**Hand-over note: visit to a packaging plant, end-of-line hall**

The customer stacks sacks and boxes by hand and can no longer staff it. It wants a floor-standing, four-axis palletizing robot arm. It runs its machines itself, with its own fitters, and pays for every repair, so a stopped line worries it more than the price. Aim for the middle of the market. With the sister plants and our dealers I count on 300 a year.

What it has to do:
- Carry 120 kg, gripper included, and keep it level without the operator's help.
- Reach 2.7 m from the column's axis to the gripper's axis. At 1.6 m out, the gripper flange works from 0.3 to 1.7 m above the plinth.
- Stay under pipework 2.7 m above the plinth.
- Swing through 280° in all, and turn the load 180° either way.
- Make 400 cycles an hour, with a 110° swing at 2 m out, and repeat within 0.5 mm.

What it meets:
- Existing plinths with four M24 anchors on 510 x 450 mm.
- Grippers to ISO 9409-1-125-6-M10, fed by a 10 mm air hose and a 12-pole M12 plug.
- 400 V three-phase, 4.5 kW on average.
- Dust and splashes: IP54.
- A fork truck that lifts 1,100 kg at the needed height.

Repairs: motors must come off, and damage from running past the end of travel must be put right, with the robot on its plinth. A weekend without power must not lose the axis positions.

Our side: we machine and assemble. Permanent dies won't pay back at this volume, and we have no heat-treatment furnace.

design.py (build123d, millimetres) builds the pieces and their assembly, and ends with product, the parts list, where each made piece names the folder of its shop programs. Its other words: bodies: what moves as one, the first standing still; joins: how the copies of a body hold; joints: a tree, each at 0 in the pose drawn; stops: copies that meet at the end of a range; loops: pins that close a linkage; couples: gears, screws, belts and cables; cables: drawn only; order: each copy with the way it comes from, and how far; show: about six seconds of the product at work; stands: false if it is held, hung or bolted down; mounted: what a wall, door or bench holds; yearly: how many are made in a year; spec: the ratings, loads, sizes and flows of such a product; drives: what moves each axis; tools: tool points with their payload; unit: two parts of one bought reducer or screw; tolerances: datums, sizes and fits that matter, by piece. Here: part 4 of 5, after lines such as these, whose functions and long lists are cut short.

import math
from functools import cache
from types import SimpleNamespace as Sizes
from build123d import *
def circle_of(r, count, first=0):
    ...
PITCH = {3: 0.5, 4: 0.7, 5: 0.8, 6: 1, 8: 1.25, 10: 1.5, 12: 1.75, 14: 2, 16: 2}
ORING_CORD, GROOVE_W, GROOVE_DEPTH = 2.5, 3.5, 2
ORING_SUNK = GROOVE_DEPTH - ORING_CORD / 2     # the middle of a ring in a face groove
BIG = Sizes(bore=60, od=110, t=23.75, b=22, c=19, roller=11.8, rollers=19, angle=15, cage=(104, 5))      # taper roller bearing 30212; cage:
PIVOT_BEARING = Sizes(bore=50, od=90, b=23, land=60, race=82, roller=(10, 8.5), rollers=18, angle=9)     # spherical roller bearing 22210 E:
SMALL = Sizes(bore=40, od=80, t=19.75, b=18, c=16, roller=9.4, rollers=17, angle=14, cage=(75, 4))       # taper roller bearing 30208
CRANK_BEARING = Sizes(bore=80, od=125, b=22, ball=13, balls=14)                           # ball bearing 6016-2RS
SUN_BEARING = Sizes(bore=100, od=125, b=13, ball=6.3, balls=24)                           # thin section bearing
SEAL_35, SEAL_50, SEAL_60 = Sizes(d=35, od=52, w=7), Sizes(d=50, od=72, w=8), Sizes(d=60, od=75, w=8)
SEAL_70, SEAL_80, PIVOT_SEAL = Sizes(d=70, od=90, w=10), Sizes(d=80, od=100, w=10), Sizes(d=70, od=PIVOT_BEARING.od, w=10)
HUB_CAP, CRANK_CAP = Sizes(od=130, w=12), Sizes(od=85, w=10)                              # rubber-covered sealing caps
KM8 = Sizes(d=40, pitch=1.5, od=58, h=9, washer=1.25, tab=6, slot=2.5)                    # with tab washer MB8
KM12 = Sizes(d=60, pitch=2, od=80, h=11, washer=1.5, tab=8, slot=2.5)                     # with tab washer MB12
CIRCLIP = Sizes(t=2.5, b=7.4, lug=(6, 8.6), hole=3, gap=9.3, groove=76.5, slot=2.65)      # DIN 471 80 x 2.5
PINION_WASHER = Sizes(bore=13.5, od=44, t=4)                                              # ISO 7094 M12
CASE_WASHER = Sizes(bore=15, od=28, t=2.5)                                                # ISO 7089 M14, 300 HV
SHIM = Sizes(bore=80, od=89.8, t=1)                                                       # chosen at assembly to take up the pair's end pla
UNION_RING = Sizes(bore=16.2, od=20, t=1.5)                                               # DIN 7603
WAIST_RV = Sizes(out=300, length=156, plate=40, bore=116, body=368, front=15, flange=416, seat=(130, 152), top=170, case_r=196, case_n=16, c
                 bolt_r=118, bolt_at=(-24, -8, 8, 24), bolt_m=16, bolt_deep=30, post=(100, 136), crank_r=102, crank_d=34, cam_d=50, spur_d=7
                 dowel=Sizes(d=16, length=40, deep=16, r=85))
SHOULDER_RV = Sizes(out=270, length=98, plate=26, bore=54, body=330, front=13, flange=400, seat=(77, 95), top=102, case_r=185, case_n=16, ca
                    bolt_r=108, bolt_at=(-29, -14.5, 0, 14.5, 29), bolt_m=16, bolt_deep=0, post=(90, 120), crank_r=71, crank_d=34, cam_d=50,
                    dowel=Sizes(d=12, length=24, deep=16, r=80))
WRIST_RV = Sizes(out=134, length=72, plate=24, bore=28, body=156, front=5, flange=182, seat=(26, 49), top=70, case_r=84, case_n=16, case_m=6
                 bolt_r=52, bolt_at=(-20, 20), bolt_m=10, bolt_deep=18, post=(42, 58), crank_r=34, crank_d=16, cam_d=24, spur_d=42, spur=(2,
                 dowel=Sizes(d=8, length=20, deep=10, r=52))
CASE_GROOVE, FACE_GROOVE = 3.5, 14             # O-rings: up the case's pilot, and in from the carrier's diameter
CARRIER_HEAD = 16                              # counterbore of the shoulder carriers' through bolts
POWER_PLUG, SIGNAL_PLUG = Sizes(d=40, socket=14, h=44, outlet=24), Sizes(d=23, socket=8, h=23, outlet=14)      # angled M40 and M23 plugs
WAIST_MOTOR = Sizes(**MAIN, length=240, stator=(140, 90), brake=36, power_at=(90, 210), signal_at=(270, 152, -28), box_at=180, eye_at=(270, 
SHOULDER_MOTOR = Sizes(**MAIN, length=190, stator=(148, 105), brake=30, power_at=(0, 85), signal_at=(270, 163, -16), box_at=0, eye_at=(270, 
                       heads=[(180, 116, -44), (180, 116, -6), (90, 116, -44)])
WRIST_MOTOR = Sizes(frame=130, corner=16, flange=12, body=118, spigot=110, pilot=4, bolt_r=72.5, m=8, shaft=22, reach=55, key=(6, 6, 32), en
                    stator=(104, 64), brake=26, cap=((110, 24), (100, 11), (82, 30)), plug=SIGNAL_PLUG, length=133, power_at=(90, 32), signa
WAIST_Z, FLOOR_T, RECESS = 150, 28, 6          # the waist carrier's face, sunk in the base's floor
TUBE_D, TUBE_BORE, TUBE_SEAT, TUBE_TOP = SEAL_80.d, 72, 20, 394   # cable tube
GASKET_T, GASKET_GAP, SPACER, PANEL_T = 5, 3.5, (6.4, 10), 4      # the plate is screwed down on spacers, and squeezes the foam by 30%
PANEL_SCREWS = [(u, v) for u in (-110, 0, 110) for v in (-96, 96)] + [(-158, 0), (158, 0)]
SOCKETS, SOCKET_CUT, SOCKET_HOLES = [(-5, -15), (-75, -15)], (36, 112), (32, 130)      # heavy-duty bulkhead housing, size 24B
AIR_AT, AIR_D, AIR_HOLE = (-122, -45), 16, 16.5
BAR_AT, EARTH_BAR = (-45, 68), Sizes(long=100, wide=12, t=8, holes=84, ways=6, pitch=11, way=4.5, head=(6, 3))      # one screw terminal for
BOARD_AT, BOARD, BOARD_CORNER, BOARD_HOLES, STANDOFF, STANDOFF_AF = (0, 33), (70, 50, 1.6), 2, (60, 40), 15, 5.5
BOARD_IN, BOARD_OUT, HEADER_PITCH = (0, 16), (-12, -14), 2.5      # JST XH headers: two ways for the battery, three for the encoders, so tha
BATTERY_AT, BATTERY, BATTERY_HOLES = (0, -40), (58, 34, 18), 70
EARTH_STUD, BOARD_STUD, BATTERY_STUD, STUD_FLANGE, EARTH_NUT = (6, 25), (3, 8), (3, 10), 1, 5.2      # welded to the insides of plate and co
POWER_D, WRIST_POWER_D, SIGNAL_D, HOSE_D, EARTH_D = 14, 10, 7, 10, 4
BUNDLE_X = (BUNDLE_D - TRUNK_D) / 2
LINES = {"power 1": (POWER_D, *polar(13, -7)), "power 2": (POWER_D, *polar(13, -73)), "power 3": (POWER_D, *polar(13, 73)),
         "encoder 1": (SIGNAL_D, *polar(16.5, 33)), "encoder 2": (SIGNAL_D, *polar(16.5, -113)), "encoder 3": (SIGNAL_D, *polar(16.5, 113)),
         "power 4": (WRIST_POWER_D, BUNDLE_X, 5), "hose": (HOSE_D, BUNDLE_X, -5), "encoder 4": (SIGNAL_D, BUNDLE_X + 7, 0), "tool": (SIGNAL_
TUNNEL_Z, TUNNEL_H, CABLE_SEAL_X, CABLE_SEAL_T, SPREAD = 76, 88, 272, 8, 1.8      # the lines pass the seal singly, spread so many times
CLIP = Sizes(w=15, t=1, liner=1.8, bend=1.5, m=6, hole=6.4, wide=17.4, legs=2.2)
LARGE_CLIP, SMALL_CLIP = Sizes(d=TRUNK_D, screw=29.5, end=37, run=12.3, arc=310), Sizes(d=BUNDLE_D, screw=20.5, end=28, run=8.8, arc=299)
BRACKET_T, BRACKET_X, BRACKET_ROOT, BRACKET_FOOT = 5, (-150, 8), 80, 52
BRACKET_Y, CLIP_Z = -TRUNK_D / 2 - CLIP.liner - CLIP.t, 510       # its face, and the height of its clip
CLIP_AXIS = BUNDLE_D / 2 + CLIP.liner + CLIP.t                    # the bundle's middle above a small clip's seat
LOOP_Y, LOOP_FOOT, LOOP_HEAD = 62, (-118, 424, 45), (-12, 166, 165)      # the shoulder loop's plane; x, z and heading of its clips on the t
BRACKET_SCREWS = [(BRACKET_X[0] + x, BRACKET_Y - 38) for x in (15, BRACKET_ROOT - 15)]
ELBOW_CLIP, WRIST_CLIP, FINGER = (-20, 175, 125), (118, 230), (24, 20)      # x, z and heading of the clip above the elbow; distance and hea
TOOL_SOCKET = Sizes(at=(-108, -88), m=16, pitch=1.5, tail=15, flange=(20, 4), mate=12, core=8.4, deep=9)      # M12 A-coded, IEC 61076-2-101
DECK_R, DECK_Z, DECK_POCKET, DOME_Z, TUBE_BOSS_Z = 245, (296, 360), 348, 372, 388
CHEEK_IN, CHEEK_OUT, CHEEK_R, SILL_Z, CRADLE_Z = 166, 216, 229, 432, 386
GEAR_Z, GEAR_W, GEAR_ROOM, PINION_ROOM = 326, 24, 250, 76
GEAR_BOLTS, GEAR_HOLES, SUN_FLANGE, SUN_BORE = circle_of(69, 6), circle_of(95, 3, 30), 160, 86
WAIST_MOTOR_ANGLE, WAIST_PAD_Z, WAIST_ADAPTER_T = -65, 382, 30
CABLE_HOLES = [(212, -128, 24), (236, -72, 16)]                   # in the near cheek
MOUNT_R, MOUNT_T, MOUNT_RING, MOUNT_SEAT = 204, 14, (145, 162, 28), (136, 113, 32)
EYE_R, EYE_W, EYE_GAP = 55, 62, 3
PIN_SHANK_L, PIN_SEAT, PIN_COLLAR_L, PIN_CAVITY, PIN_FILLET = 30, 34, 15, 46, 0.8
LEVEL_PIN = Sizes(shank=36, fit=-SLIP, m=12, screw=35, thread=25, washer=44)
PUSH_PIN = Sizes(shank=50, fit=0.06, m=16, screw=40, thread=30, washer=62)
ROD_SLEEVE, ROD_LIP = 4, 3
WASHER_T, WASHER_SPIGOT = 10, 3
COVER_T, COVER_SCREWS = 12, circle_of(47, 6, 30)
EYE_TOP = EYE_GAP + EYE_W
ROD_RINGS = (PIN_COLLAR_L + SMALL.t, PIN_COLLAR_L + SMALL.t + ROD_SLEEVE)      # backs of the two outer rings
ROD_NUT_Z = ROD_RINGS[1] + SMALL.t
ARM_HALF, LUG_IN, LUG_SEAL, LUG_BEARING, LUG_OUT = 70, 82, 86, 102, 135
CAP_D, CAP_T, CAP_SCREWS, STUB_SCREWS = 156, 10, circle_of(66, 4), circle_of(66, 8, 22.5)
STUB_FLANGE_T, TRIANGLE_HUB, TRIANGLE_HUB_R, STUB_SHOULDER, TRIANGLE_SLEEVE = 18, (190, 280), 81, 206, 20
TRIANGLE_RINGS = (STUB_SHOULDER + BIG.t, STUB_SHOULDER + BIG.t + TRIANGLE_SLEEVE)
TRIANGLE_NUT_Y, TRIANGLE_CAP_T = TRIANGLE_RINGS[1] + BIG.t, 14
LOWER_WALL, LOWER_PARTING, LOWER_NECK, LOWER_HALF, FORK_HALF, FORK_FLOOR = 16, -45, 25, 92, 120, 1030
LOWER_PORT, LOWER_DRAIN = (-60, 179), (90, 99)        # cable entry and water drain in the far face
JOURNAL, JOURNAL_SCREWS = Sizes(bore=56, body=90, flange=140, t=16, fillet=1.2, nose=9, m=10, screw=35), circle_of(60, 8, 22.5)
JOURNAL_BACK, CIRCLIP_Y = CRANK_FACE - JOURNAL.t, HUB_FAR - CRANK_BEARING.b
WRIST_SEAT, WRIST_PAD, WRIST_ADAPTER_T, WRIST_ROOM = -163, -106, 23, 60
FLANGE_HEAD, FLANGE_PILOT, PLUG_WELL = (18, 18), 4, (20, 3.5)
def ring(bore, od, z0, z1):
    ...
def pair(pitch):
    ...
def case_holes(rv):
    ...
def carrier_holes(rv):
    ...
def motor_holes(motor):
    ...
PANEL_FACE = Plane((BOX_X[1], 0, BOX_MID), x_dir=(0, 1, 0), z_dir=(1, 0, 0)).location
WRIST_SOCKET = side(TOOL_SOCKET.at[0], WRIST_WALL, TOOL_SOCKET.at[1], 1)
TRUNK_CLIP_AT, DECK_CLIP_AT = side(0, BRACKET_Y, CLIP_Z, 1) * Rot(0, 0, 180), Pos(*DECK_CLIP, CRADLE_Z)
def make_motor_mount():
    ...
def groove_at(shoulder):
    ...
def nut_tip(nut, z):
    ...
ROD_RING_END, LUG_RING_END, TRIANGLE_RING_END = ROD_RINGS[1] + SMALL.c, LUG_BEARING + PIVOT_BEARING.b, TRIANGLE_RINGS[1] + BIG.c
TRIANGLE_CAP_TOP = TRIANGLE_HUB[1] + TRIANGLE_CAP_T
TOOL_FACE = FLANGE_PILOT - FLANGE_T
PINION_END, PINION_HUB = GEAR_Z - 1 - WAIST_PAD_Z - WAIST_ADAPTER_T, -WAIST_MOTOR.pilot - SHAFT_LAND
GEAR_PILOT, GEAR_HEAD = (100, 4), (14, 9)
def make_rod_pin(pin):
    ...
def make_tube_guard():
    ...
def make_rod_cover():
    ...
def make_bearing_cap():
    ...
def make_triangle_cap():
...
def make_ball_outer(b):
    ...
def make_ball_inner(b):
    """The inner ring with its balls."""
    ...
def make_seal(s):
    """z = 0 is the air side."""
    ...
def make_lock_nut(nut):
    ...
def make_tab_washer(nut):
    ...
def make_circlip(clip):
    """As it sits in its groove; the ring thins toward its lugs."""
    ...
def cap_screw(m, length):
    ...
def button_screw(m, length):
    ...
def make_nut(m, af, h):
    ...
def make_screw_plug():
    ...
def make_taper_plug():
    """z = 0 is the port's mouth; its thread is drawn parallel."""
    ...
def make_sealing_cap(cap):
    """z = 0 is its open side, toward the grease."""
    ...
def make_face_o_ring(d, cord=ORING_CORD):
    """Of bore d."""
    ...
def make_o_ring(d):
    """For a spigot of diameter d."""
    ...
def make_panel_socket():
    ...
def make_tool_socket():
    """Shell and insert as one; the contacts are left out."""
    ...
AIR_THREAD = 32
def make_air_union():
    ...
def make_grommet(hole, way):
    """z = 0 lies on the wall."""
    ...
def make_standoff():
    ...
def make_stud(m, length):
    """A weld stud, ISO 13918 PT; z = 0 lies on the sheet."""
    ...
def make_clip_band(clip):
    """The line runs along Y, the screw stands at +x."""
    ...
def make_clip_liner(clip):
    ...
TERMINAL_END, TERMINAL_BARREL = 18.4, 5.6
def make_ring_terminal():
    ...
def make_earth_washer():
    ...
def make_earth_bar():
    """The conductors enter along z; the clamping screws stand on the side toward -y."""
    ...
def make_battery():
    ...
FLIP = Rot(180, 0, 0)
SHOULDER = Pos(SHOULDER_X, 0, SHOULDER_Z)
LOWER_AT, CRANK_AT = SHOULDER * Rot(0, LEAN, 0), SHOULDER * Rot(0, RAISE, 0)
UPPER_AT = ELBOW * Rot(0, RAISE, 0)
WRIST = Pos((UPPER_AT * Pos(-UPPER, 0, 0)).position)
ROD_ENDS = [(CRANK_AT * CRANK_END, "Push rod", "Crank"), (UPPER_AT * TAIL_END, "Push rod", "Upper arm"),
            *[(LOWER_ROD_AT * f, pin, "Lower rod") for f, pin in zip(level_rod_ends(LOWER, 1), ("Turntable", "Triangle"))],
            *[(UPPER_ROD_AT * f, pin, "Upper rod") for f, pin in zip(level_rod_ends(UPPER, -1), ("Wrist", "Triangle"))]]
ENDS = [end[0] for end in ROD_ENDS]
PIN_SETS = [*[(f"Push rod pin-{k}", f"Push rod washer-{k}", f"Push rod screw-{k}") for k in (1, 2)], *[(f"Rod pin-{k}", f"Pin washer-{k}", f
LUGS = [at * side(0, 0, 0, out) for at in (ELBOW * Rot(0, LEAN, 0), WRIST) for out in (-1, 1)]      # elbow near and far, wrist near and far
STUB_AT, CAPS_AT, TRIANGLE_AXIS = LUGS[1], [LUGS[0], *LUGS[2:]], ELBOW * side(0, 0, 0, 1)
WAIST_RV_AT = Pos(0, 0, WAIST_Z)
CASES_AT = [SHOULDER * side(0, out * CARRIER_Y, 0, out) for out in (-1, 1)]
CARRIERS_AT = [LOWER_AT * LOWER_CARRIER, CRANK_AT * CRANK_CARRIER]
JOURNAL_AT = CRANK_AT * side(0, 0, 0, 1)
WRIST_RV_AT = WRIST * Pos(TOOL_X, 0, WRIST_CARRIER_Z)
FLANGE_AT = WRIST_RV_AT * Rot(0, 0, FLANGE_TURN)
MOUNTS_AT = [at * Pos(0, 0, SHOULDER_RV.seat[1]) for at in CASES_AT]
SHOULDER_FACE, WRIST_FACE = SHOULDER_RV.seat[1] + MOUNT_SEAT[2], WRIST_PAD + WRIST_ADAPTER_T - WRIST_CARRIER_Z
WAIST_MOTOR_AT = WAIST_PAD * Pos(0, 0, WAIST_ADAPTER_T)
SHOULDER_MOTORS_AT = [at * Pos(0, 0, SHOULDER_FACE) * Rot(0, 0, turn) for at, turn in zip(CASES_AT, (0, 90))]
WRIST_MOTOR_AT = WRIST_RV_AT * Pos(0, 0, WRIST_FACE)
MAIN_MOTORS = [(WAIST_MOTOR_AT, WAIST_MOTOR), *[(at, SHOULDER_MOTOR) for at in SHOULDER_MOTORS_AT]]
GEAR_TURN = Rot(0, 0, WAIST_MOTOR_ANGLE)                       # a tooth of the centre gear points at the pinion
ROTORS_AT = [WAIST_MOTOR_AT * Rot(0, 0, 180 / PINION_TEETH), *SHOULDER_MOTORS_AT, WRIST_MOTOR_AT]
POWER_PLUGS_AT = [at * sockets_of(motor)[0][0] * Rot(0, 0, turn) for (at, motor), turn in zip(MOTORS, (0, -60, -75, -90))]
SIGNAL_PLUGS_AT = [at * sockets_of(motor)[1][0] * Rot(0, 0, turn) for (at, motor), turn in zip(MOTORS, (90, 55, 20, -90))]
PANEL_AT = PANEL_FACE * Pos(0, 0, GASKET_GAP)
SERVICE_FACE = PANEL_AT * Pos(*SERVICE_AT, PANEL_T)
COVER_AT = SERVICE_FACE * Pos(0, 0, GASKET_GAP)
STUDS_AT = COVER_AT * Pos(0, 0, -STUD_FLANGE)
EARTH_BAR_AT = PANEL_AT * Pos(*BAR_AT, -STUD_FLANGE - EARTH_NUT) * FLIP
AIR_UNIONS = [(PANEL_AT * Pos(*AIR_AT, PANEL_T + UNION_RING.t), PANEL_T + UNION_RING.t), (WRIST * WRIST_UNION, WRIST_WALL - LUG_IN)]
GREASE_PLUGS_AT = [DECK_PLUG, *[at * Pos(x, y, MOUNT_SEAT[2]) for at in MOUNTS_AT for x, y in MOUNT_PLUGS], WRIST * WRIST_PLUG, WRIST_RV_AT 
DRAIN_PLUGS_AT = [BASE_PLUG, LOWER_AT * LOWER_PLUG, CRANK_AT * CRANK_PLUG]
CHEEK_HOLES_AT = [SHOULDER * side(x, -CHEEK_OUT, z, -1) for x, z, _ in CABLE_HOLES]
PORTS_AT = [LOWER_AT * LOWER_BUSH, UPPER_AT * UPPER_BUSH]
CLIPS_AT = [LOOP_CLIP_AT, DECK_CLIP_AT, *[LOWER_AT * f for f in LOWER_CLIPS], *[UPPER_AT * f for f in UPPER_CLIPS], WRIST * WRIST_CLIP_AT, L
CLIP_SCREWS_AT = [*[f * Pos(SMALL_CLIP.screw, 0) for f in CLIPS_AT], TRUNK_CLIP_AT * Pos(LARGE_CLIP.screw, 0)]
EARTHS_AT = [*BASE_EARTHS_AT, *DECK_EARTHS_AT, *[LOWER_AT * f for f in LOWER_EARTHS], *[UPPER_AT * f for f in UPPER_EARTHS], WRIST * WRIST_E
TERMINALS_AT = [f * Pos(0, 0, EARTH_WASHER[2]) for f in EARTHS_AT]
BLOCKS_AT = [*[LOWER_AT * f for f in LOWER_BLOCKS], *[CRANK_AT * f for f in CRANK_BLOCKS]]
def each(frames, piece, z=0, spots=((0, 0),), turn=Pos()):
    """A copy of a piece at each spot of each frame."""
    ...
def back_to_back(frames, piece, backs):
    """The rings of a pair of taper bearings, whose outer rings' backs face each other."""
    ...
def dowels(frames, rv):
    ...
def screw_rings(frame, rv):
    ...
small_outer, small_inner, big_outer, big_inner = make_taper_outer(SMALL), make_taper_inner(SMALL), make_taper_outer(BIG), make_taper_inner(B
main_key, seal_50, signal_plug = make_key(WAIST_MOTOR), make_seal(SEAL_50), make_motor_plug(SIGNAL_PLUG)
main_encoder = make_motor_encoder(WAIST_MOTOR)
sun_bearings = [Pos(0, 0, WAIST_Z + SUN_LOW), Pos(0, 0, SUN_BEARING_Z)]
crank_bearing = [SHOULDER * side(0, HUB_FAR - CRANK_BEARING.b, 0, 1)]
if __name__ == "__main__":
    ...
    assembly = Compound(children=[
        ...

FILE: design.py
        *each([Pos(0, 0, TUBE_TOP), Pos(0, 0, WAIST_Z - FLOOR_T) * FLIP], make_tube_guard()),  # Tube guard
        Pos(0, 0, TUBE_BOSS_Z - 5) * FLIP * make_seal(SEAL_80),  # Tube seal-1
        WAIST_RV_AT * make_reducer_case(WAIST_RV),  # Waist reducer case-1
        WAIST_RV_AT * make_reducer_carrier(WAIST_RV),  # Waist reducer carrier-1
        *each([WAIST_RV_AT], make_o_ring(WAIST_RV.body), WAIST_RV.seat[1] + CASE_GROOVE),  # Waist case O-ring
        *each([WAIST_RV_AT], make_face_o_ring(WAIST_RV.out - FACE_GROOVE), ORING_SUNK),  # Waist carrier O-ring
        WAIST_RV_AT * make_cycloid_disc(WAIST_RV, 1),  # Waist cycloid disc A-1
        WAIST_RV_AT * make_cycloid_disc(WAIST_RV, -1),  # Waist cycloid disc B-1
        *each([WAIST_RV_AT], make_crankshaft(WAIST_RV), 0, circle_of(WAIST_RV.crank_r, 3)),  # Waist crankshaft
        WAIST_RV_AT * GEAR_TURN * make_sun_gear(),  # Sun gear-1
        *each(sun_bearings, make_ball_outer(SUN_BEARING)),  # Sun bearing outer ring
        *each(sun_bearings, make_ball_inner(SUN_BEARING)),  # Sun bearing inner ring
        Pos(0, 0, GEAR_Z) * GEAR_TURN * make_centre_gear(),  # Centre gear-1
        *each([GEAR_TURN], cap_screw(8, 30), GEAR_Z + GEAR_W - GEAR_HEAD[1], GEAR_BOLTS),  # Centre gear screw

        *each([WAIST_RV_AT], cap_screw(14, 50), WAIST_RV.seat[0], case_holes(WAIST_RV), FLIP),  # Waist case screw
        *screw_rings(WAIST_RV_AT, WAIST_RV),  # Waist screw seal
        *dowels([WAIST_RV_AT], WAIST_RV),  # Waist dowel
        *each([WAIST_RV_AT], cap_screw(16, 55), -FLOOR_T, carrier_holes(WAIST_RV), FLIP),  # Waist carrier screw
        WAIST_MOTOR_AT * make_waist_adapter(),  # Waist adapter-1
        *each([WAIST_MOTOR_AT], make_face_o_ring(PINION_ROOM + ADAPTER_GROOVE), ORING_SUNK - WAIST_ADAPTER_T),  # Waist adapter O-ring
        WAIST_MOTOR_AT * make_motor_housing(WAIST_MOTOR),  # Waist motor housing-1
        WAIST_MOTOR_AT * make_motor_stator(WAIST_MOTOR),  # Waist motor stator-1
        ROTORS_AT[0] * make_motor_rotor(WAIST_MOTOR),  # Waist motor rotor-1
        WAIST_MOTOR_AT * Pos(0, 0, winding(WAIST_MOTOR)[1] + 16) * make_motor_brake(WAIST_MOTOR),  # Waist motor brake-1
        WAIST_MOTOR_AT * Pos(0, 0, WAIST_MOTOR.length) * main_encoder,  # Waist motor encoder-1
        ROTORS_AT[0] * make_waist_pinion(),  # Waist pinion-1
        ROTORS_AT[0] * Pos(0, 0, PINION_END) * FLIP * ring(PINION_WASHER.bore, PINION_WASHER.od, 0, PINION_WASHER.t),  # Pinion washer-1
        ROTORS_AT[0] * Pos(0, 0, PINION_END - PINION_WASHER.t) * FLIP * cap_screw(12, 35),  # Pinion screw-1
        *each([WAIST_MOTOR_AT], cap_screw(12, 65), WAIST_MOTOR.flange, motor_holes(WAIST_MOTOR)),  # Waist motor screw

        *each(CASES_AT, make_reducer_case(SHOULDER_RV)),  # Shoulder reducer case
        *each(CARRIERS_AT, make_reducer_carrier(SHOULDER_RV)),  # Shoulder reducer carrier
        *each(CASES_AT, make_o_ring(SHOULDER_RV.body), SHOULDER_RV.seat[1] + CASE_GROOVE),  # Shoulder case O-ring
        *each(CARRIERS_AT, make_face_o_ring(SHOULDER_RV.out - FACE_GROOVE), ORING_SUNK),  # Shoulder carrier O-ring
        *each(CARRIERS_AT, make_cycloid_disc(SHOULDER_RV, 1)),  # Shoulder cycloid disc A
        *each(CARRIERS_AT, make_cycloid_disc(SHOULDER_RV, -1)),  # Shoulder cycloid disc B
        *each(CARRIERS_AT, make_crankshaft(SHOULDER_RV), 0, circle_of(SHOULDER_RV.crank_r, 3)),  # Shoulder crankshaft
        *each(CARRIERS_AT, cap_screw(16, 110), SHOULDER_RV.length - CARRIER_HEAD, carrier_holes(SHOULDER_RV)),  # Shoulder carrier screw
        *dowels(CARRIERS_AT, SHOULDER_RV),  # Shoulder dowel
        *each(MOUNTS_AT, make_motor_mount()),  # Motor mount
        *each(MOUNTS_AT, ring(CASE_WASHER.bore, CASE_WASHER.od, 0, CASE_WASHER.t), MOUNT_T, case_holes(SHOULDER_RV)),  # Shoulder case washer
        *each(MOUNTS_AT, cap_screw(14, 55), MOUNT_T + CASE_WASHER.t, case_holes(SHOULDER_RV)),  # Shoulder case screw
        *each(SHOULDER_MOTORS_AT, make_motor_housing(SHOULDER_MOTOR)),  # Shoulder motor housing
        *each(SHOULDER_MOTORS_AT, make_motor_stator(SHOULDER_MOTOR)),  # Shoulder motor stator
        *each(SHOULDER_MOTORS_AT, make_motor_rotor(SHOULDER_MOTOR)),  # Shoulder motor rotor
        *each(SHOULDER_MOTORS_AT, make_motor_brake(SHOULDER_MOTOR), winding(SHOULDER_MOTOR)[1] + 16),  # Shoulder motor brake
        *each(SHOULDER_MOTORS_AT, main_encoder, SHOULDER_MOTOR.length),  # Shoulder motor encoder
        *each(SHOULDER_MOTORS_AT, make_input_gear(SHOULDER_RV, SHOULDER_MOTOR, SEAL_50, SHOULDER_FACE)),  # Shoulder input gear
        *each(SHOULDER_MOTORS_AT, cap_screw(12, 35), -SHOULDER_MOTOR.reach - INPUT_WEB, turn=FLIP),  # Shoulder gear screw
        *each(SHOULDER_MOTORS_AT, cap_screw(12, 35), SHOULDER_MOTOR.flange, motor_holes(SHOULDER_MOTOR)),  # Shoulder motor screw
        *each(ROTORS_AT[:3], main_key, turn=key_frame(WAIST_MOTOR)),  # Main key
        *each([at for at, motor in MAIN_MOTORS], seal_50, -WAIST_MOTOR.pilot - 4, turn=FLIP),  # Motor seal
        JOURNAL_AT * make_crank_journal(),  # Crank journal-1
        *each([JOURNAL_AT], cap_screw(JOURNAL.m, JOURNAL.screw), JOURNAL_BACK, JOURNAL_SCREWS, FLIP),  # Journal screw
        JOURNAL_AT * Pos(0, 0, CIRCLIP_Y - CIRCLIP.t) * make_circlip(CIRCLIP),  # Journal circlip-1
        *each(crank_bearing, make_ball_outer(CRANK_BEARING)),  # Crank bearing outer ring
        *each(crank_bearing, make_ball_inner(CRANK_BEARING)),  # Crank bearing inner ring
        CARRIERS_AT[0] * Pos(0, 0, -1) * make_sealing_cap(HUB_CAP),  # Hub sealing cap-1
        CARRIERS_AT[1] * Pos(0, 0, -1) * make_sealing_cap(CRANK_CAP),  # Crank sealing cap-1

        *each(LUGS, make_pivot_pin()),  # Pivot pin
        *each(LUGS, make_seal(PIVOT_SEAL), LUG_SEAL),  # Pivot seal
        *each(LUGS, make_spherical_outer(PIVOT_BEARING), LUG_BEARING),  # Pivot bearing outer ring
        *each(LUGS, make_spherical_inner(PIVOT_BEARING), LUG_BEARING),  # Pivot bearing inner ring
        *each(LUGS, ring(SHIM.bore, SHIM.od, 0, SHIM.t), LUG_RING_END),  # Pivot shim
        *each(LUGS, make_o_ring(PIVOT_BEARING.od), groove_at(LUG_OUT)),  # Pivot O-ring
        *each(CAPS_AT, make_bearing_cap()),  # Bearing cap
        *each(CAPS_AT, button_screw(8, 25), LUG_OUT + CAP_T, CAP_SCREWS),  # Bearing cap screw
        LUGS[0] * make_elbow_cover(),  # Elbow cover-1
        STUB_AT * make_triangle_stub(),  # Triangle stub-1
        *each([STUB_AT], cap_screw(10, 40), LUG_OUT + STUB_FLANGE_T, STUB_SCREWS),  # Stub screw
        TRIANGLE_AXIS * Pos(0, 0, TRIANGLE_HUB[0] + ROD_LIP) * make_seal(SEAL_70),  # Triangle seal-1
        *back_to_back([TRIANGLE_AXIS], big_outer, TRIANGLE_RINGS),  # Triangle bearing outer ring
        *back_to_back([TRIANGLE_AXIS], big_inner, TRIANGLE_RINGS),  # Triangle bearing inner ring
        TRIANGLE_AXIS * Pos(0, 0, TRIANGLE_RINGS[0]) * make_triangle_sleeve(),  # Triangle sleeve-1
        STUB_AT * Pos(0, 0, TRIANGLE_NUT_Y) * make_tab_washer(KM12),  # Triangle tab washer-1
        STUB_AT * Pos(0, 0, TRIANGLE_NUT_Y + KM12.washer) * make_lock_nut(KM12),  # Triangle nut-1
        TRIANGLE_AXIS * make_triangle_cap(),  # Triangle cap-1
        TRIANGLE_AXIS * Pos(0, 0, groove_at(TRIANGLE_HUB[1])) * make_o_ring(BIG.od),  # Triangle O-ring-1
        *each([TRIANGLE_AXIS], button_screw(8, 30), TRIANGLE_CAP_TOP, CAP_SCREWS),  # Triangle cap screw

        *each(ENDS[:2], make_rod_pin(PUSH_PIN)),  # Push rod pin
        *each(ENDS[:2], make_pin_washer(PUSH_PIN), -PIN_SEAT, turn=FLIP),  # Push rod washer
        *each(ENDS[:2], cap_screw(PUSH_PIN.m, PUSH_PIN.screw), -PIN_SEAT - WASHER_T, turn=FLIP),  # Push rod screw
        *each(ENDS[2:], make_rod_pin(LEVEL_PIN)),  # Rod pin
        *each(ENDS[2:], make_pin_washer(LEVEL_PIN), -PIN_SEAT, turn=FLIP),  # Pin washer
        *each(ENDS[2:], cap_screw(LEVEL_PIN.m, LEVEL_PIN.screw), -PIN_SEAT - WASHER_T, turn=FLIP),  # Pin screw
        *each(ENDS, make_seal(SEAL_60), EYE_GAP + ROD_LIP),  # Rod seal
        *back_to_back(ENDS, small_outer, ROD_RINGS),  # Rod bearing outer ring
        *back_to_back(ENDS, small_inner, ROD_RINGS),  # Rod bearing inner ring
        *each(ENDS, make_rod_sleeve(), ROD_RINGS[0]),  # Rod sleeve
        *each(ENDS, make_tab_washer(KM8), ROD_NUT_Z),  # Rod tab washer
        *each(ENDS, make_lock_nut(KM8), ROD_NUT_Z + KM8.washer),  # Rod nut
        *each(ENDS, make_rod_cover()),  # Rod cover
        *each(ENDS, make_o_ring(SMALL.od), groove_at(EYE_TOP)),  # Rod O-ring
        *each(ENDS, button_screw(6, 25), EYE_TOP + COVER_T, COVER_SCREWS),  # Rod cover screw

        WRIST_RV_AT * make_reducer_case(WRIST_RV),  # Wrist reducer case-1
        FLANGE_AT * make_reducer_carrier(WRIST_RV),  # Wrist reducer carrier-1
        *each([WRIST_RV_AT], make_o_ring(WRIST_RV.body), WRIST_RV.seat[1] + CASE_GROOVE),  # Wrist case O-ring
        *each([WRIST_RV_AT], make_face_o_ring(WRIST_RV.out - FACE_GROOVE), ORING_SUNK),  # Wrist carrier O-ring
        FLANGE_AT * make_cycloid_disc(WRIST_RV, 1),  # Wrist cycloid disc A-1
        FLANGE_AT * make_cycloid_disc(WRIST_RV, -1),  # Wrist cycloid disc B-1
        *each([FLANGE_AT], make_crankshaft(WRIST_RV), 0, circle_of(WRIST_RV.crank_r, 3)),  # Wrist crankshaft
        *each([WRIST_RV_AT], cap_screw(6, 35), WRIST_RV.seat[0], case_holes(WRIST_RV), FLIP),  # Wrist case screw
        FLANGE_AT * make_tool_flange(),  # Tool flange-1
        *screw_rings(FLANGE_AT, WRIST_RV),  # Flange screw seal
        *dowels([FLANGE_AT], WRIST_RV),  # Flange dowel
        *each([FLANGE_AT], cap_screw(10, 35), TOOL_FACE + FLANGE_HEAD[1], carrier_holes(WRIST_RV), FLIP),  # Flange screw
        WRIST_MOTOR_AT * make_wrist_adapter(),  # Wrist adapter-1
        *each([WRIST_MOTOR_AT], make_face_o_ring(WRIST_ROOM + ADAPTER_GROOVE), ORING_SUNK - WRIST_ADAPTER_T),  # Wrist adapter O-ring
        WRIST_MOTOR_AT * Pos(0, 0, -WRIST_MOTOR.pilot - 4) * FLIP * make_seal(SEAL_35),  # Wrist motor seal-1
        WRIST_MOTOR_AT * make_motor_housing(WRIST_MOTOR),  # Wrist motor housing-1
        WRIST_MOTOR_AT * make_motor_stator(WRIST_MOTOR),  # Wrist motor stator-1
        WRIST_MOTOR_AT * make_motor_rotor(WRIST_MOTOR),  # Wrist motor rotor-1
        WRIST_MOTOR_AT * Pos(0, 0, winding(WRIST_MOTOR)[1] + 16) * make_motor_brake(WRIST_MOTOR),  # Wrist motor brake-1
        WRIST_MOTOR_AT * Pos(0, 0, WRIST_MOTOR.length) * make_motor_encoder(WRIST_MOTOR),  # Wrist motor encoder-1
        WRIST_MOTOR_AT * key_frame(WRIST_MOTOR) * make_key(WRIST_MOTOR),  # Wrist key-1
        WRIST_MOTOR_AT * make_input_gear(WRIST_RV, WRIST_MOTOR, SEAL_35, WRIST_FACE),  # Wrist input gear-1
        WRIST_MOTOR_AT * Pos(0, 0, -WRIST_MOTOR.reach - INPUT_WEB) * FLIP * cap_screw(8, 30),  # Wrist gear screw-1
        *each([WRIST_MOTOR_AT], cap_screw(8, 50), WRIST_MOTOR.flange, motor_holes(WRIST_MOTOR)),  # Wrist motor screw

        *each(GREASE_PLUGS_AT, make_screw_plug()),  # Grease plug
        *each(DRAIN_PLUGS_AT, make_taper_plug()),  # Drain plug
        *each(POWER_PLUGS_AT[:3], make_motor_plug(POWER_PLUG)),  # Power plug
        POWER_PLUGS_AT[3] * signal_plug,  # Wrist power plug-1
        *each(SIGNAL_PLUGS_AT, signal_plug),  # Encoder plug
        Plane.YZ.location * Pos(0, TUNNEL_Z, CABLE_SEAL_X) * make_cable_seal(),  # Cable seal-1
        CHEEK_HOLES_AT[0] * make_grommet(CABLE_HOLES[0][2], POWER_D + 1),  # Power grommet-1
        CHEEK_HOLES_AT[1] * make_grommet(CABLE_HOLES[1][2], SIGNAL_D + 1),  # Encoder grommet-1
        *each(PORTS_AT, make_cable_bush()),  # Cable bush
        Location() * make_harness_bracket(),  # Harness bracket-1
        *each([Pos()], cap_screw(8, 20), CRADLE_Z + BRACKET_T, BRACKET_SCREWS),  # Bracket screw
        TRUNK_CLIP_AT * make_clip_band(LARGE_CLIP),  # Large clip band-1
        TRUNK_CLIP_AT * make_clip_liner(LARGE_CLIP),  # Large clip liner-1
        *each(CLIPS_AT, make_clip_band(SMALL_CLIP)),  # Small clip band
        *each(CLIPS_AT, make_clip_liner(SMALL_CLIP)),  # Small clip liner
        *each(CLIP_SCREWS_AT, cap_screw(CLIP.m, 12), CLIP.legs),  # Clip screw
        WRIST * WRIST_SOCKET * make_tool_socket(),  # Tool socket-1
        PANEL_FACE * make_gasket(),  # Gasket-1
        *each([PANEL_FACE * Pos(*at) for at in PANEL_SCREWS] + [SERVICE_FACE * Pos(*at) for at in SERVICE_SCREWS], ring(*SPACER, 0, GASKET_GAP)),  # Plate spacer
        PANEL_AT * make_connector_plate(),  # Connector plate-1
        *each([PANEL_AT], button_screw(6, 16), PANEL_T, PANEL_SCREWS),  # Plate screw
        *each([PANEL_AT], make_panel_socket(), PANEL_T, SOCKETS[:1]),  # Power socket
        *each([PANEL_AT], make_panel_socket(), PANEL_T, SOCKETS[1:]),  # Signal socket
        *each([PANEL_AT], cap_screw(4, 10), PANEL_T + 5, SOCKET_SCREWS),  # Socket screw
        *each([PANEL_AT], make_stud(*EARTH_STUD), 0, BAR_STUDS, FLIP),  # Earth stud
        *each([PANEL_AT], make_nut(6, 10, EARTH_NUT), -STUD_FLANGE, BAR_STUDS, FLIP),  # Earth nut
        EARTH_BAR_AT * make_earth_bar(),  # Earth bar-1
        *each([EARTH_BAR_AT], make_nut(6, 10, 7), EARTH_BAR.t, pair(EARTH_BAR.holes)),  # Earth lock nut
        *each(TERMINALS_AT, make_ring_terminal()),  # Earth terminal
        *each(EARTHS_AT, make_earth_washer()),  # Earth washer
        *each(TERMINALS_AT, cap_screw(CLIP.m, 12), 1),  # Earth screw
        PANEL_AT * Pos(*AIR_AT, PANEL_T) * ring(UNION_RING.bore, UNION_RING.od, 0, UNION_RING.t),  # Union seal-1
        *each([at for at, wall in AIR_UNIONS], make_air_union()),  # Air union
        *each([at * Pos(0, 0, -wall) * FLIP for at, wall in AIR_UNIONS], make_nut(AIR_D, 19, 2.8)),  # Air union nut
        SERVICE_FACE * make_service_gasket(),  # Service gasket-1
        COVER_AT * make_service_cover(),  # Service cover-1
        *each([COVER_AT], button_screw(6, 12), PANEL_T, SERVICE_SCREWS),  # Service screw
        *each([COVER_AT], make_stud(*BOARD_STUD), 0, BOARD_SCREWS, FLIP),  # Board stud
        *each([COVER_AT], make_stud(*BATTERY_STUD), 0, BATTERY_SCREWS, FLIP),  # Battery stud
        *each([STUDS_AT], make_standoff(), 0, BOARD_SCREWS, FLIP),  # Standoff
        STUDS_AT * Pos(*BOARD_AT, -STANDOFF) * FLIP * make_backup_board(),  # Backup board-1
        *each([STUDS_AT], cap_screw(3, 6), -STANDOFF - BOARD[2], BOARD_SCREWS, FLIP),  # Board screw
        STUDS_AT * Pos(*BATTERY_AT, 0) * FLIP * make_battery(),  # Backup battery-1
        *each([STUDS_AT], make_nut(3, 5.5, 4), -3, BATTERY_SCREWS, FLIP),  # Battery nut
    ])


# ================================================================ the product
def copies(name, count, group=0):
    """The names of one set of copies."""
    return [f"{name}-{group * count + k + 1}" for k in range(count)]


def one(*names, group=0):
    return [f"{name}-{group + 1}" for name in names]


def point(frame, *at):
    return [round(v, 3) for v in (frame * Pos(*at)).position]


def way(frame, *along):
    return [round(v, 5) for v in (frame * Pos(*(along or (0, 0, 1)))).position - frame.position]


def thread(d, frame, spots, z0, z1, pitch=None, male=False):
    return [{"male": male, "d": d, "pitch": pitch or PITCH[d], "from": point(frame, *spot, z0), "to": point(frame, *spot, z1)} for spot in spots]


def made(name, material, finish, **more):
    return {name: {"folder": name.lower().replace(" ", "_"), "material": material, "finish": finish, **more}}


def bought(name, what, grams=None, material="steel", finish="bright steel", **more):
    return {name: {"bought": what, "material": material, "finish": finish, "grams": grams, **more} if grams else {"bought": what, "finish": finish}}


def reducer_pieces(name, rv, what, grams, case_finish):
    taps = {"threads": thread(rv.bolt_m, Pos(), carrier_holes(rv), 0, rv.bolt_deep)} if rv.bolt_deep else {}
    return {**bought(f"{name} reducer case", what, 0.42 * grams, finish=case_finish), **bought(f"{name} reducer carrier", what, 0.38 * grams, **taps),
            **bought(f"{name} cycloid disc A", what, 0.055 * grams), **bought(f"{name} cycloid disc B", what, 0.055 * grams), **bought(f"{name} crankshaft", what, 0.03 * grams)}


def motor_pieces(name, motor, what, grams):
    sockets = [t for frame, plug in sockets_of(motor) for t in thread(plug.d, frame, CENTRE, plug.socket, 0, 1, True)]
    end = thread(motor.end_m, Pos(), CENTRE, -motor.reach, -motor.reach + 2.5 * motor.end_m)
    return {**bought(f"{name} motor housing", what, 0.22 * grams, "aluminium", BLACK, threads=sockets), **bought(f"{name} motor stator", what, 0.38 * grams, "electrical steel and copper", "copper"),
            **bought(f"{name} motor rotor", what, 0.25 * grams, threads=end), **bought(f"{name} motor brake", what, 0.12 * grams, finish="zinc steel"),
            **bought(f"{name} motor encoder", what, 0.03 * grams, "aluminium", BLACK)}


def bearing_pieces(name, what, outer, inner):
    return {**bought(f"{name} bearing outer ring", what, outer, "bearing steel 100Cr6", "ground steel"), **bought(f"{name} bearing inner ring", what, inner, "bearing steel 100Cr6", "ground steel")}


def seal_piece(name, s, grams):
    return bought(name, f"rotary shaft seal {s.d} x {s.od} x {s.w}, type A, nbr", grams, "rubber", "black rubber")


def nut_pieces(name, nut, size, grams):
    return {**bought(f"{name} nut", f"slotted lock nut KM{size}, M{nut.d}x{nut.pitch}", grams, threads=thread(nut.d, Pos(), CENTRE, 0, nut.h, nut.pitch)), **bought(f"{name} tab washer", f"tab washer MB{size}", 0.13 * grams)}


def o_ring_pieces(name, rv):
    return {f"{name} case O-ring": {"bought": f"ORING {rv.body - 2 * GROOVE_DEPTH}x{ORING_CORD}"}, f"{name} carrier O-ring": {"bought": f"ORING {rv.out - FACE_GROOVE}x{ORING_CORD}"}}


def clip_pieces(name, clip, band, liner):
    what = f"P-clip {clip.d} mm, band {CLIP.w} wide, long legs, rubber-lined steel, M{CLIP.m}"
    return {**bought(f"{name} clip band", what, band, "zinc steel", "zinc steel"), **bought(f"{name} clip liner", what, liner, "rubber", "black rubber", flexible=True)}


def stud_piece(name, stud, grams):
    m, length = stud
    return bought(f"{name} stud", f"weld stud M{m} x {length}, ISO 13918 PT, steel 4.8, copper plated", grams, "mild steel S235", "copper plated steel", threads=thread(m, Pos(), CENTRE, 2, length, male=True))


def plug_piece(name, plug, what, grams):
    return bought(name, what, grams, "zinc", BLACK, threads=thread(plug.d, Pos(), CENTRE, 2, plug.socket, 1))


def dowel_piece(name, dowel, grams):
    return bought(f"{name} dowel", f"relieved (diamond) locating pin {dowel.d} x {dowel.length}, shank m6, head f7, hardened and ground", grams, finish="ground steel")


def cap_piece(name, cap, grams):
    return bought(f"{name} sealing cap", f"sealing end cap {cap.od} x {cap.w}, steel insert covered in nbr", grams, "rubber", "black rubber")


def nut_thread(nut, z):
    return thread(nut.d, Pos(), CENTRE, nut_tip(nut, z), z + 1, nut.pitch, True)


def gearing(name, group=0):
    """What turns with a reducer's carrier."""
    return one(f"{name} reducer carrier", f"{name} cycloid disc A", f"{name} cycloid disc B", group=group) + copies(f"{name} crankshaft", 3, group)


def reducer_steps(name, group, frame):
    """A reducer, and its two O-rings."""
    return [put(one(f"{name} reducer case", group=group) + gearing(name, group)), put(one(f"{name} case O-ring", group=group), way(frame), 40), put(one(f"{name} carrier O-ring", group=group), against(way(frame)), 20)]


def stator_side(name, group=0):
    return one(*[f"{name} motor {part}" for part in ("housing", "stator", "brake", "encoder")], group=group)


def rod_end_side(body):
    """The parts of the rod ends that move with a body."""
    pins = [[*PIN_SETS[k], *one("Rod tab washer", "Rod nut", group=k)] + copies("Rod bearing inner ring", 2, k) for k, end in enumerate(ROD_ENDS) if end[1] == body]
    eyes = [one("Rod seal", "Rod sleeve", "Rod cover", "Rod O-ring", group=k) + copies("Rod bearing outer ring", 2, k) + copies("Rod cover screw", 6, k) for k, end in enumerate(ROD_ENDS) if end[2] == body]
    return [f"{body}-1", *sum(pins + eyes, [])]


def lug_side(group):
    return [name for part in ("Pivot seal", "Pivot bearing outer ring", "Pivot shim", "Pivot O-ring") for name in copies(part, 2, group)]


def put(names, origin=None, travel=60):
    names = [names] if isinstance(names, str) else names
    return {"put": names, "from": list(origin), "travel": travel} if origin else {"put": names}

def aside(name, steps, origin, travel):
    """Steps done on the bench, and the step that brings their result in."""
    return [{"group": name, "steps": steps}, put(f"@{name}", origin, travel)]


def against(direction):
    return [-v for v in direction]


def bearing(name, number):
    return [f"{name} bearing outer ring-{number}", f"{name} bearing inner ring-{number}"]


def capped(lid, o_ring, out):
    return aside(lid, [put(lid), put(o_ring, against(out), 20)], out, 200)


def bearing_stack(name, group, out):
    """Seal, bearing pair, sleeve, washer and nut, all from the cover's side."""
    seal, sleeve, washer, nut = one(f"{name} seal", f"{name} sleeve", f"{name} tab washer", f"{name} nut", group=group)
    return [put(part, out, 110) for part in (seal, bearing(name, 2 * group + 1), sleeve, bearing(name, 2 * group + 2), washer, nut)]


def rod_end_steps(k):
    out = way(ENDS[k])
    return [put(PIN_SETS[k][0], out, 110), *pin_fixing(k), *bearing_stack("Rod", k, out), *capped(f"Rod cover-{k + 1}", f"Rod O-ring-{k + 1}", out)[:1], put(f"@Rod cover-{k + 1}", out, 30),
            put(copies("Rod cover screw", 6, k), out, 30)]


def pin_fixing(k):
    return [put(name, against(way(ENDS[k])), 70) for name in PIN_SETS[k][1:]]


def block_parts(*numbers):
    return [name for k in numbers for name in one("Stop block", "Block screw", group=k)]


def block_steps(*numbers):
    return [put(part, way(BLOCKS_AT[k]), 30) for k in numbers for part in block_parts(k)]


def clip_parts(*numbers):
    return [name for k in numbers for name in one("Small clip band", "Small clip liner", "Clip screw", group=k)]


def clip_steps(*numbers, travel=170):
    return [put(parts, way(CLIPS_AT[k]), travel) for k in numbers for parts in (clip_parts(k)[:2], clip_parts(k)[2:])]


def earth_parts(*numbers):
    return [name for k in numbers for name in one("Earth washer", "Earth terminal", "Earth screw", group=k)]


def earth_steps(*numbers, beside=15):
    """Each part comes down beside its place, and is moved over it."""
    return [{"put": [part], "path": [way(EARTHS_AT[k], *move) for move in ((0, 0, 20), (-beside, 0, 0), (0, 0, 150))]} for k in numbers for part in earth_parts(k)]


def pivot_pins(*numbers):
    """Both pins of a pivot go in before its bearings."""
    return [put(f"Pivot pin-{k + 1}", way(LUGS[k]), 170) for k in numbers]


def lug_steps(k, lid, screws):
    out = way(LUGS[k])
    return [put(f"Pivot seal-{k + 1}", out, 110), put(bearing("Pivot", k + 1), out, 100), put(f"Pivot shim-{k + 1}", out, 80),
            *capped(lid, f"Pivot O-ring-{k + 1}", out), put(screws, out, 80)]


def motor_steps(name, group, rotor_at, key, drive):
    """A motor with its key, and what goes on its shaft."""
    return [put(stator_side(name, group) + one(f"{name} motor rotor", group=group)), put(key, way(rotor_at, 1, 0, 0), 20), *[put(part, way(rotor_at, 0, 0, -1), 100) for part in drive]]


def shoulder_steps(k):
    out = way(CASES_AT[k])
    return [*aside(f"reducer {k + 2}", reducer_steps("Shoulder", k, CASES_AT[k]), out, 120), put(copies("Shoulder carrier screw", 15, k), out, 130),
            *aside(f"mount {k + 2}", [put(f"Motor mount-{k + 1}"), put(f"Motor seal-{k + 2}", out, 40)], out, 30), put(copies("Shoulder case washer", 16, k), out, 20), put(copies("Shoulder case screw", 16, k), out, 70),
            *aside(f"motor {k + 2}", motor_steps("Shoulder", k, ROTORS_AT[k + 1], f"Main key-{k + 2}", one("Shoulder input gear", "Shoulder gear screw", group=k)), out, 140),
            put(copies("Shoulder motor screw", 4, k), out, 210)]


def hinge(name, on, moves, frame, axis=(0, -1, 0), **more):
    return {"name": name, "type": "hinge", "on": on, "moves": moves, "at": point(frame, 0, 0, 0), "axis": list(axis), **more}


def drive(joint, name, group, rated, peak, speed):
    return {"joint": joint, "by": one(f"{name} motor stator", f"{name} motor rotor", group=group), "rated": rated, "peak": peak, "speed": speed, "brake": True}


CENTRE, UP, DOWN, NEAR, FAR, FRONT, REAR = [(0, 0)], (0, 0, 1), (0, 0, -1), (0, -1, 0), (0, 1, 0), (-1, 0, 0), (1, 0, 0)
COVER_STUDS = copies("Board stud", 4) + copies("Battery stud", 2)
WHITE, BLACK = "#f1f1ef paint", "#141414 paint"
WAIST_REDUCER = "hollow cycloidal reducer, size 320C, 35.61 to 1, 3136 N m"
SHOULDER_REDUCER = "cycloidal reducer, size 500, through-bolt type, 171 to 1, 4900 N m"
WRIST_REDUCER = "cycloidal reducer, size 40, 57 to 1, 412 N m"
MAIN_SERVO = "AC servo motor 400 V 5.5 kW, 35 N m at 22 A, 88 N m peak, 3500 rpm at most, 180 frame, {}, with shaft seal, 24 V brake of 50 N m, absolute encoder and thermistor"
WRIST_SERVO = "AC servo motor 400 V 1.5 kW, 7.2 N m, 4000 rpm at most, 130 frame, with shaft seal, 24 V brake of 10 N m, absolute encoder and thermistor"
# Socket screws are class 10.9 and, but for the earth screws, are set with threadlocker, which also seals the sockets' screws. In N m: all carriers' M16 280, waist case 170,
# shoulder cases 140, push rod 250, other pins 100, flange and journal 65, stub 50, wrist case 12, pinion 15. The shoulder cases' heads bear on washers, with 120 MPa on the mount.
# By friction alone, at a greasy 0.1 and a nut factor of 0.2, against the drives' peaks of 7800, 12000 and 980 N m: the waist's carrier holds 12400 and its case 19000,
# a shoulder's carrier 14200 and its case 14800, the flange 1010 and the wrist's case 1340.
SCREWS = {"Centre gear": "ISO4762 M8x30", "Waist case": "ISO4762 M14x50", "Waist carrier": "ISO4762 M16x55", "Pinion": "ISO4762 M12x35", "Waist motor": "ISO4762 M12x65",
          "Shoulder carrier": "ISO4762 M16x110", "Shoulder case": "ISO4762 M14x55", "Shoulder gear": "ISO4762 M12x35", "Shoulder motor": "ISO4762 M12x35", "Bearing cap": "ISO7380 M8x25",
          "Stub": "ISO4762 M10x40", "Triangle cap": "ISO7380 M8x30", "Pin": "ISO4762 M12x35", "Rod cover": "ISO7380 M6x25", "Wrist case": "ISO4762 M6x35", "Flange": "ISO4762 M10x35",
          "Wrist gear": "ISO4762 M8x30", "Wrist motor": "ISO4762 M8x50", "Plate": "ISO7380 M6x16", "Socket": "ISO4762 M4x10", "Board": "ISO4762 M3x6", "Clip": "ISO4762 M6x12",
          "Push rod": "ISO4762 M16x40", "Bracket": "ISO4762 M8x20", "Earth": "ISO4762 M6x12", "Stop": "ISO4762 M16x40", "Block": "ISO4762 M6x25", "Service": "ISO7380 M6x12",
          "Journal": "ISO4762 M10x35"}
BLACKENED = ("Pin", "Push rod", "Shoulder motor", "Waist motor", "Wrist motor", "Waist case", "Flange", "Stop", "Journal")


# ================================================================ the harness
# Polyurethane, rated for a twist of 360 degrees a metre, and for bends of 3 diameters' radius at rest and 7.5 in motion; the plugs are fitted after the cables are drawn in.
# Trunk and bundle run in braided sleeves, which are left out
BEND, FLEX = 3.2, 7.6                          # bend radius of a line in diameters, at rest and in motion
TRUNK_BEND, BUNDLE_BEND, LOOP_BEND = 120, 38, 110      # of the trunk's middle, and of the bundle's at rest and in its loops
SHEATH, SLEEVE, GREEN_YELLOW = "black plastic", "#d8d8d6 plastic", "#b9c42a plastic"
TRUNK_LOW = -20                                # the corner that the trunk rounds under the base's floor
# Every line makes a service loop in the connector box, so that the plate comes 120 off the base with all lines on it. Each line's place on its socket,
# then x of the loop's first leg, y and z of its two far corners, and x of its last leg
SERVICE_LOOPS = {"power 1": ((0, 5, 30), 351, (88, 189), (134, 43), 335), "power 2": ((0, 5, 10), 334, (107, 218), (133, 77), 353),
                 "power 3": ((0, 5, -10), 331, (131, 176), (134, 12), 328), "power 4": ((0, 5, -30), 366, (114, 201), (73, 41), 366),
                 "encoder 1": ((1, 0, 32), 376, (-137, 185), (-67, 186), 325), "encoder 2": ((1, 0, 16), 368, (-134, 195), (-123, 131), 317),
                 "encoder 3": ((1, 0, 0), 352, (-60, 74), (-69, 33), 385), "encoder 4": ((1, 0, -16), 357, (-114, 122), (-63, 168), 313),
                 "tool": ((1, 0, -32), 361, (-114, 97), (-155, 91), 312), "hose": (None, 338, (-95, 109), (-67, 147), 366)}


def on(body, frame, *corners, radius=None):
    """Corners as body, point and bend radius; None stands for the radius at rest."""
    return [(body, (frame * Pos(*corner)).position, radius) for corner in corners]


def headings(corners):
    return [(b[1] - a[1]).normalized() for a, b in zip(corners, corners[1:])]


def cable(d, finish, *runs):
    """Straight runs through corners, with a bend at each."""
    corners = sum(runs, [])
    ways = headings(corners)
    through = [(*corners[0][:2], ways[0])]
    for (body, at, radius), come, go in zip(corners[1:], ways, ways[1:]):
        back = (radius or BEND * d) * math.tan(math.radians(come.get_angle(go)) / 2)
        through += [(body, at - come * back, come), (body, at + go * back, go)] if back > 0.5 else [(body, at, go)]
    through.append((*corners[-1][:2], ways[-1]))
    return {"d": d, "finish": finish, "through": [[body, [round(v, 1) for v in at], [round(v, 3) for v in along]] for body, at, along in through]}


def beside(middle, offset):
    """The corners of a line that keeps its place beside a middle line; offset is that place on the first run."""
    ways, offset = headings(middle), Vector(offset)
    corners = [(middle[0][0], middle[0][1] + offset, None)]
    for (body, at, radius), come, go in zip(middle[1:], ways, ways[1:]):
        angle, inward = come.get_angle(go), offset.dot((go - come * come.dot(go)).normalized())
        corners.append((body, at + offset - come * inward * math.tan(math.radians(angle) / 2), (radius or BUNDLE_BEND) - inward))
        offset = offset.rotate(Axis((0, 0, 0), come.cross(go)), angle)
    return corners + [(middle[-1][0], middle[-1][1] + offset, None)]


def socket_back(number, u, v):
    return (PANEL_AT * Pos(*SOCKETS[number], PANEL_T - 14) * Pos(u, v)).position


def out_of_socket(*place):
    back = socket_back(*place)
    return on("Base", Pos(), back, back - Vector(16, 0, 0))


def in_seal(name, at=CABLE_SEAL_X):
    _, x, y = LINES[name]
    return Vector(at, SPREAD * y, TUNNEL_Z + SPREAD * x)


def from_plate(name):
    """A line's service loop in the connector box, as far as the corner before the seal."""
    place, first, near, far, last = SERVICE_LOOPS[name]
    start, end = socket_back(*place) if place else (AIR_UNIONS[0][0] * Pos(0, 0, -AIR_THREAD)).position, in_seal(name)
    return on("Base", Pos(), start, (first, start.Y, start.Z), (first, *near), (last, *far), (last, end.Y, end.Z))


def in_trunk(name, high=None):
    """Through the seal in the tunnel, and in one wide sweep up through axis 1 to the bracket's clip, and on to a height.
    From seal to clip the trunk lies free for 690, and is nowhere bent below 7.5 diameters, so the twist spreads along it: 165 degrees are 240 a metre."""
    (d, x, y), dip = LINES[name], CABLE_SEAL_X - 26
    middle = on("Turntable", Pos(), (0, 0, CLIP_Z)) + on("Base", Pos(), (0, 0, TRUNK_LOW), (dip, 0, TUNNEL_Z), radius=TRUNK_BEND)
    return on("Base", Pos(), in_seal(name, dip), radius=FLEX * d) + beside(middle, (x, y, 0))[1::-1] + (on("Turntable", Pos(), (x, y, high)) if high else [])


def into_plug(body, frame, plug, straight):
    x, y, z = outlet_of(plug)
    return on(body, frame, (x + straight, y, z), (x, y, z))


def into_terminal(body, number, straight=16):
    return on(body, TERMINALS_AT[number] * Pos(TERMINAL_END, 0, TERMINAL_BARREL / 2 + 0.1), (straight, 0, 0), (0, 0, 0))


def into_bar(number, straight=16):
    return on("Base", EARTH_BAR_AT * Pos(*BAR_WAYS[number], EARTH_BAR.t), (0, 0, straight), (0, 0, 0))


def through_cheek(hole, inside, outside):
    x, z, _ = CABLE_HOLES[hole]
    return on("Turntable", SHOULDER, (x, -inside, z), (x, -outside, z))


def at_clip(body, number, along, across=0, radius=None):
    """A corner on the line through a clip."""
    return on(body, CLIPS_AT[number], (across, along, CLIP_AXIS), radius=radius)


# The bundle's middle, clipped on each side of every joint. Its loops keep these radii over the whole of each range, which leaves 8 diameters for the 10 mm lines:
# 88 in the shoulder's loop of 670, which rolls between the two hubs; 105 at the elbow and 95 at the wrist, where it crosses the axes and its slack bows inside the arms
TO_LOOP = on("Turntable", Pos(), (BUNDLE_X, 0, CLIP_Z), (BUNDLE_X, 0, CLIP_Z + 50), (-172, 0, CLIP_Z + 50), (-172, 0, CRADLE_Z + 14))
SHOULDER_LOOP = (at_clip("Turntable", 0, 36) + at_clip("Turntable", 0, -10) + at_clip("Turntable", 0, -190, radius=LOOP_BEND) + on("Lower arm", SHOULDER, (340, LOOP_Y, 138), radius=LOOP_BEND)
                 + at_clip("Lower arm", 8, 50, radius=LOOP_BEND) + on("Lower arm", LOWER_AT * Pos(LOWER_PORT[0], 0, LOWER_PORT[1]), (0, LOOP_Y, 0), (0, -35, 0)))
IN_LOWER_ARM = at_clip("Lower arm", 2, 30) + at_clip("Lower arm", 2, -30)
ELBOW_LOOP = (at_clip("Lower arm", 3, 30) + at_clip("Lower arm", 3, -50, radius=LOOP_BEND) + on("Lower arm", LOWER_AT, (52, 20, 790), (-34, 0, FORK_FLOOR), radius=LOOP_BEND)
              + on("Upper arm", UPPER_AT, (30, 0, 40), radius=LOOP_BEND) + at_clip("Upper arm", 4, 42, radius=LOOP_BEND) + at_clip("Upper arm", 4, -40))
IN_UPPER_ARM = at_clip("Upper arm", 5, 70) + at_clip("Upper arm", 5, -30)
WRIST_LOOP = (at_clip("Upper arm", 6, 30) + at_clip("Upper arm", 6, -50, radius=LOOP_BEND) + on("Upper arm", UPPER_AT, (-960, 10, -8), (-1130, 0, 17), radius=LOOP_BEND)
              + at_clip("Wrist", 7, 10 - WRIST_CLIP[0], radius=LOOP_BEND) + at_clip("Wrist", 7, 10))
RUNS = [TO_LOOP, SHOULDER_LOOP, IN_LOWER_ARM, ELBOW_LOOP, IN_UPPER_ARM, WRIST_LOOP]


def in_bundle(name, run=None):
    """A line's corners along the whole bundle, or along one of its runs."""
    _, x, y = LINES[name]
    corners, first = beside(sum(RUNS, []), (x - BUNDLE_X, y, 0)), len(sum(RUNS[:run], []))
    return corners if run is None else corners[first:first + len(RUNS[run])]


def in_wrist(name, straight, corner):
    """Straight on from the wrist's clip, and to a corner in the wrist."""
    end = in_bundle(name)[-1][1]
    return on("Wrist", Pos(), end + Vector(way(CLIPS_AT[7], 0, straight, 0))) + on("Wrist", WRIST, corner)


def to_wrist(name, straight, corner):
    return from_plate(name) + in_trunk(name) + in_bundle(name)[1:-1] + in_wrist(name, straight, corner)


def earth_run(run):
    """The earth lead's corners along one run of the bundle, which it joins and leaves with bends of its own."""
    first, *middle, last = in_bundle("earth", run)
    return [(*first[:2], None), *middle, (*last[:2], None)]


def to_motor(name, high):
    return from_plate(name) + in_trunk(name, CLIP_Z + high)


# The electrics. The controller stands in a cabinet of its own, with the drives, contactors and stop circuit; its two floor cables end at the base's sockets.
#   Motor rail: 400 V three-phase from four servo drives. Axes 1 to 3 are wound for 1.6 N m/A, which gives 331 V of back EMF at 3420 rpm: 22 A rated and 55 A at the peak,
#     on 4 x 4 mm2 and 70 A contacts. Axis 4: 5 A, 15 A peak, on 4 x 1.5 mm2 and 16 A contacts.
#   Brake rail: 24 V, 1.3 A a brake (0.8 A on axis 4), on the shielded pair of each motor cable; the brakes are spring-applied, and each drive has its own brake output.
#   Encoder rail: 5 V, 0.2 A each, from the drives, with the serial pair and the winding's thermistor, in the four encoder cables from the signal socket.
#   Backup rail: 3.6 V, under 1 mA, from the battery through the backup board's fuse and diode to the signal socket, where it joins the four encoder cables.
#     Its leads let the service cover come 150 off the plate.
#   Tool rail: 24 V, 1.5 A, with four valve outputs and six sensor inputs, from the cabinet through the signal socket and a 12-core cable to the wrist's tool socket.
#   Stop: the two-channel stop button, gate and enabling switch at the cabinet cut the drives' torque and the brake rail. The arm has no fan.
#   Earth: the bar on the connector plate's studs has a terminal each for the power socket's earth, the earth cores of the four motor cables, which leave their sheaths at the socket's back,
#     and the lead to the base. From there 4 mm2 leads bond base, turntable, lower arm, upper arm and wrist in turn; each ends under a screw of its own, on a serrated washer
#     and a spot that is masked from paint.
#   Air: one 10 mm hose, 6 bar, from the connector plate to the wrist, for the gripper.
POLES = [(-HEADER_PITCH / 2, "#c0281e plastic"), (HEADER_PITCH / 2, "black plastic")]
BOARD_TOP = STUDS_AT * Pos(*BOARD_AT, -STANDOFF) * FLIP * Pos(0, 0, BOARD[2])
BACKUP_LOOP = (on("Base", BOARD_TOP * Pos(*BOARD_OUT), (0, 0, 0), (0, 0, 20), radius=8) + on("Base", Pos(), (388, 82, 69), (383, 14, 135), (367, -20, 200), radius=8)
               + [(body, at, 8) for body, at, _ in out_of_socket(1, 0, 48)[::-1]])
# the earth cores of motors 4 to 1, and the power socket's own earth: diameter, height on the socket, and the corner on the way to the bar
EARTH_CORES = [(3, -30, (386, -48, 146)), (EARTH_D, -10, (380, -30, 118)), (EARTH_D, 10, (382, -27, 160)), (EARTH_D, 30, (379, -24, 171)), (EARTH_D, 46, (381, -9, 167))]
CABLES = [
    cable(POWER_D, SHEATH, to_motor("power 1", 27), into_plug("Turntable", POWER_PLUGS_AT[0], POWER_PLUG, 22)),
    cable(POWER_D, SHEATH, to_motor("power 2", 50), on("Turntable", Pos(), (-125, -55, CLIP_Z + 55)), through_cheek(0, 130, 262), into_plug("Turntable", POWER_PLUGS_AT[1], POWER_PLUG, 70)),
    cable(POWER_D, SHEATH, to_motor("power 3", 55), on("Turntable", Pos(), (-86, 30, CLIP_Z + 55), (-86, 30, 405)), at_clip("Turntable", 1, -50, 3.5), at_clip("Turntable", 1, 62, 3.5),
          on("Turntable", Pos(), (-140, 290, 440)), into_plug("Turntable", POWER_PLUGS_AT[2], POWER_PLUG, 60)),
    cable(SIGNAL_D, SHEATH, to_motor("encoder 1", 45), on("Turntable", WAIST_MOTOR_AT, (88, 88, 150), (88, -85, 150)), into_plug("Turntable", SIGNAL_PLUGS_AT[0], SIGNAL_PLUG, 12)),
    cable(SIGNAL_D, SHEATH, to_motor("encoder 2", 30), on("Turntable", Pos(), (-75, -50, CLIP_Z + 30)), through_cheek(1, 140, 250), into_plug("Turntable", SIGNAL_PLUGS_AT[1], SIGNAL_PLUG, 130)),
    cable(SIGNAL_D, SHEATH, to_motor("encoder 3", 35), on("Turntable", Pos(), (-50, 36, CLIP_Z + 35), (-50, 36, 425), (-12, 105, 425)), at_clip("Turntable", 1, -40, -7), at_clip("Turntable", 1, 44, -7),
          on("Turntable", Pos(), (-120, 275, 460)), into_plug("Turntable", SIGNAL_PLUGS_AT[2], SIGNAL_PLUG, 40)),
    cable(WRIST_POWER_D, SLEEVE, to_wrist("power 4", 32, (-146, 2, -99)), into_plug("Wrist", POWER_PLUGS_AT[3], SIGNAL_PLUG, 27)),
    cable(SIGNAL_D, SLEEVE, to_wrist("encoder 4", 60, (-137, 29, -66)), into_plug("Wrist", SIGNAL_PLUGS_AT[3], SIGNAL_PLUG, 30)),
    cable(SIGNAL_D, SLEEVE, to_wrist("tool", 9, (-109, 19, -115)), on("Wrist", WRIST * WRIST_SOCKET, (0, 0, -TOOL_SOCKET.tail - 28), (0, 0, -TOOL_SOCKET.tail))),
    cable(HOSE_D, SLEEVE, to_wrist("hose", 12, (-122, 34, -151)), on("Wrist", AIR_UNIONS[1][0], (0, 0, -AIR_THREAD - 35), (0, 0, -AIR_THREAD))),
    *[cable(1.6, finish, on("Base", STUDS_AT * Pos(*BATTERY_AT, 0), (pin, 0, -BATTERY[2]), (pin, 0, -28)), on("Base", BOARD_TOP * Pos(*BOARD_IN), (pin, 0, 12), (pin, 0, 0))) for pin, finish in POLES],
    *[cable(1.6, finish, beside(BACKUP_LOOP, (0, 2 * pin, 0))) for pin, finish in POLES],
    *[cable(d, GREEN_YELLOW, out_of_socket(0, -7, v), on("Base", Pos(), corner), into_bar(k)) for k, (d, v, corner) in enumerate(EARTH_CORES, 1)],
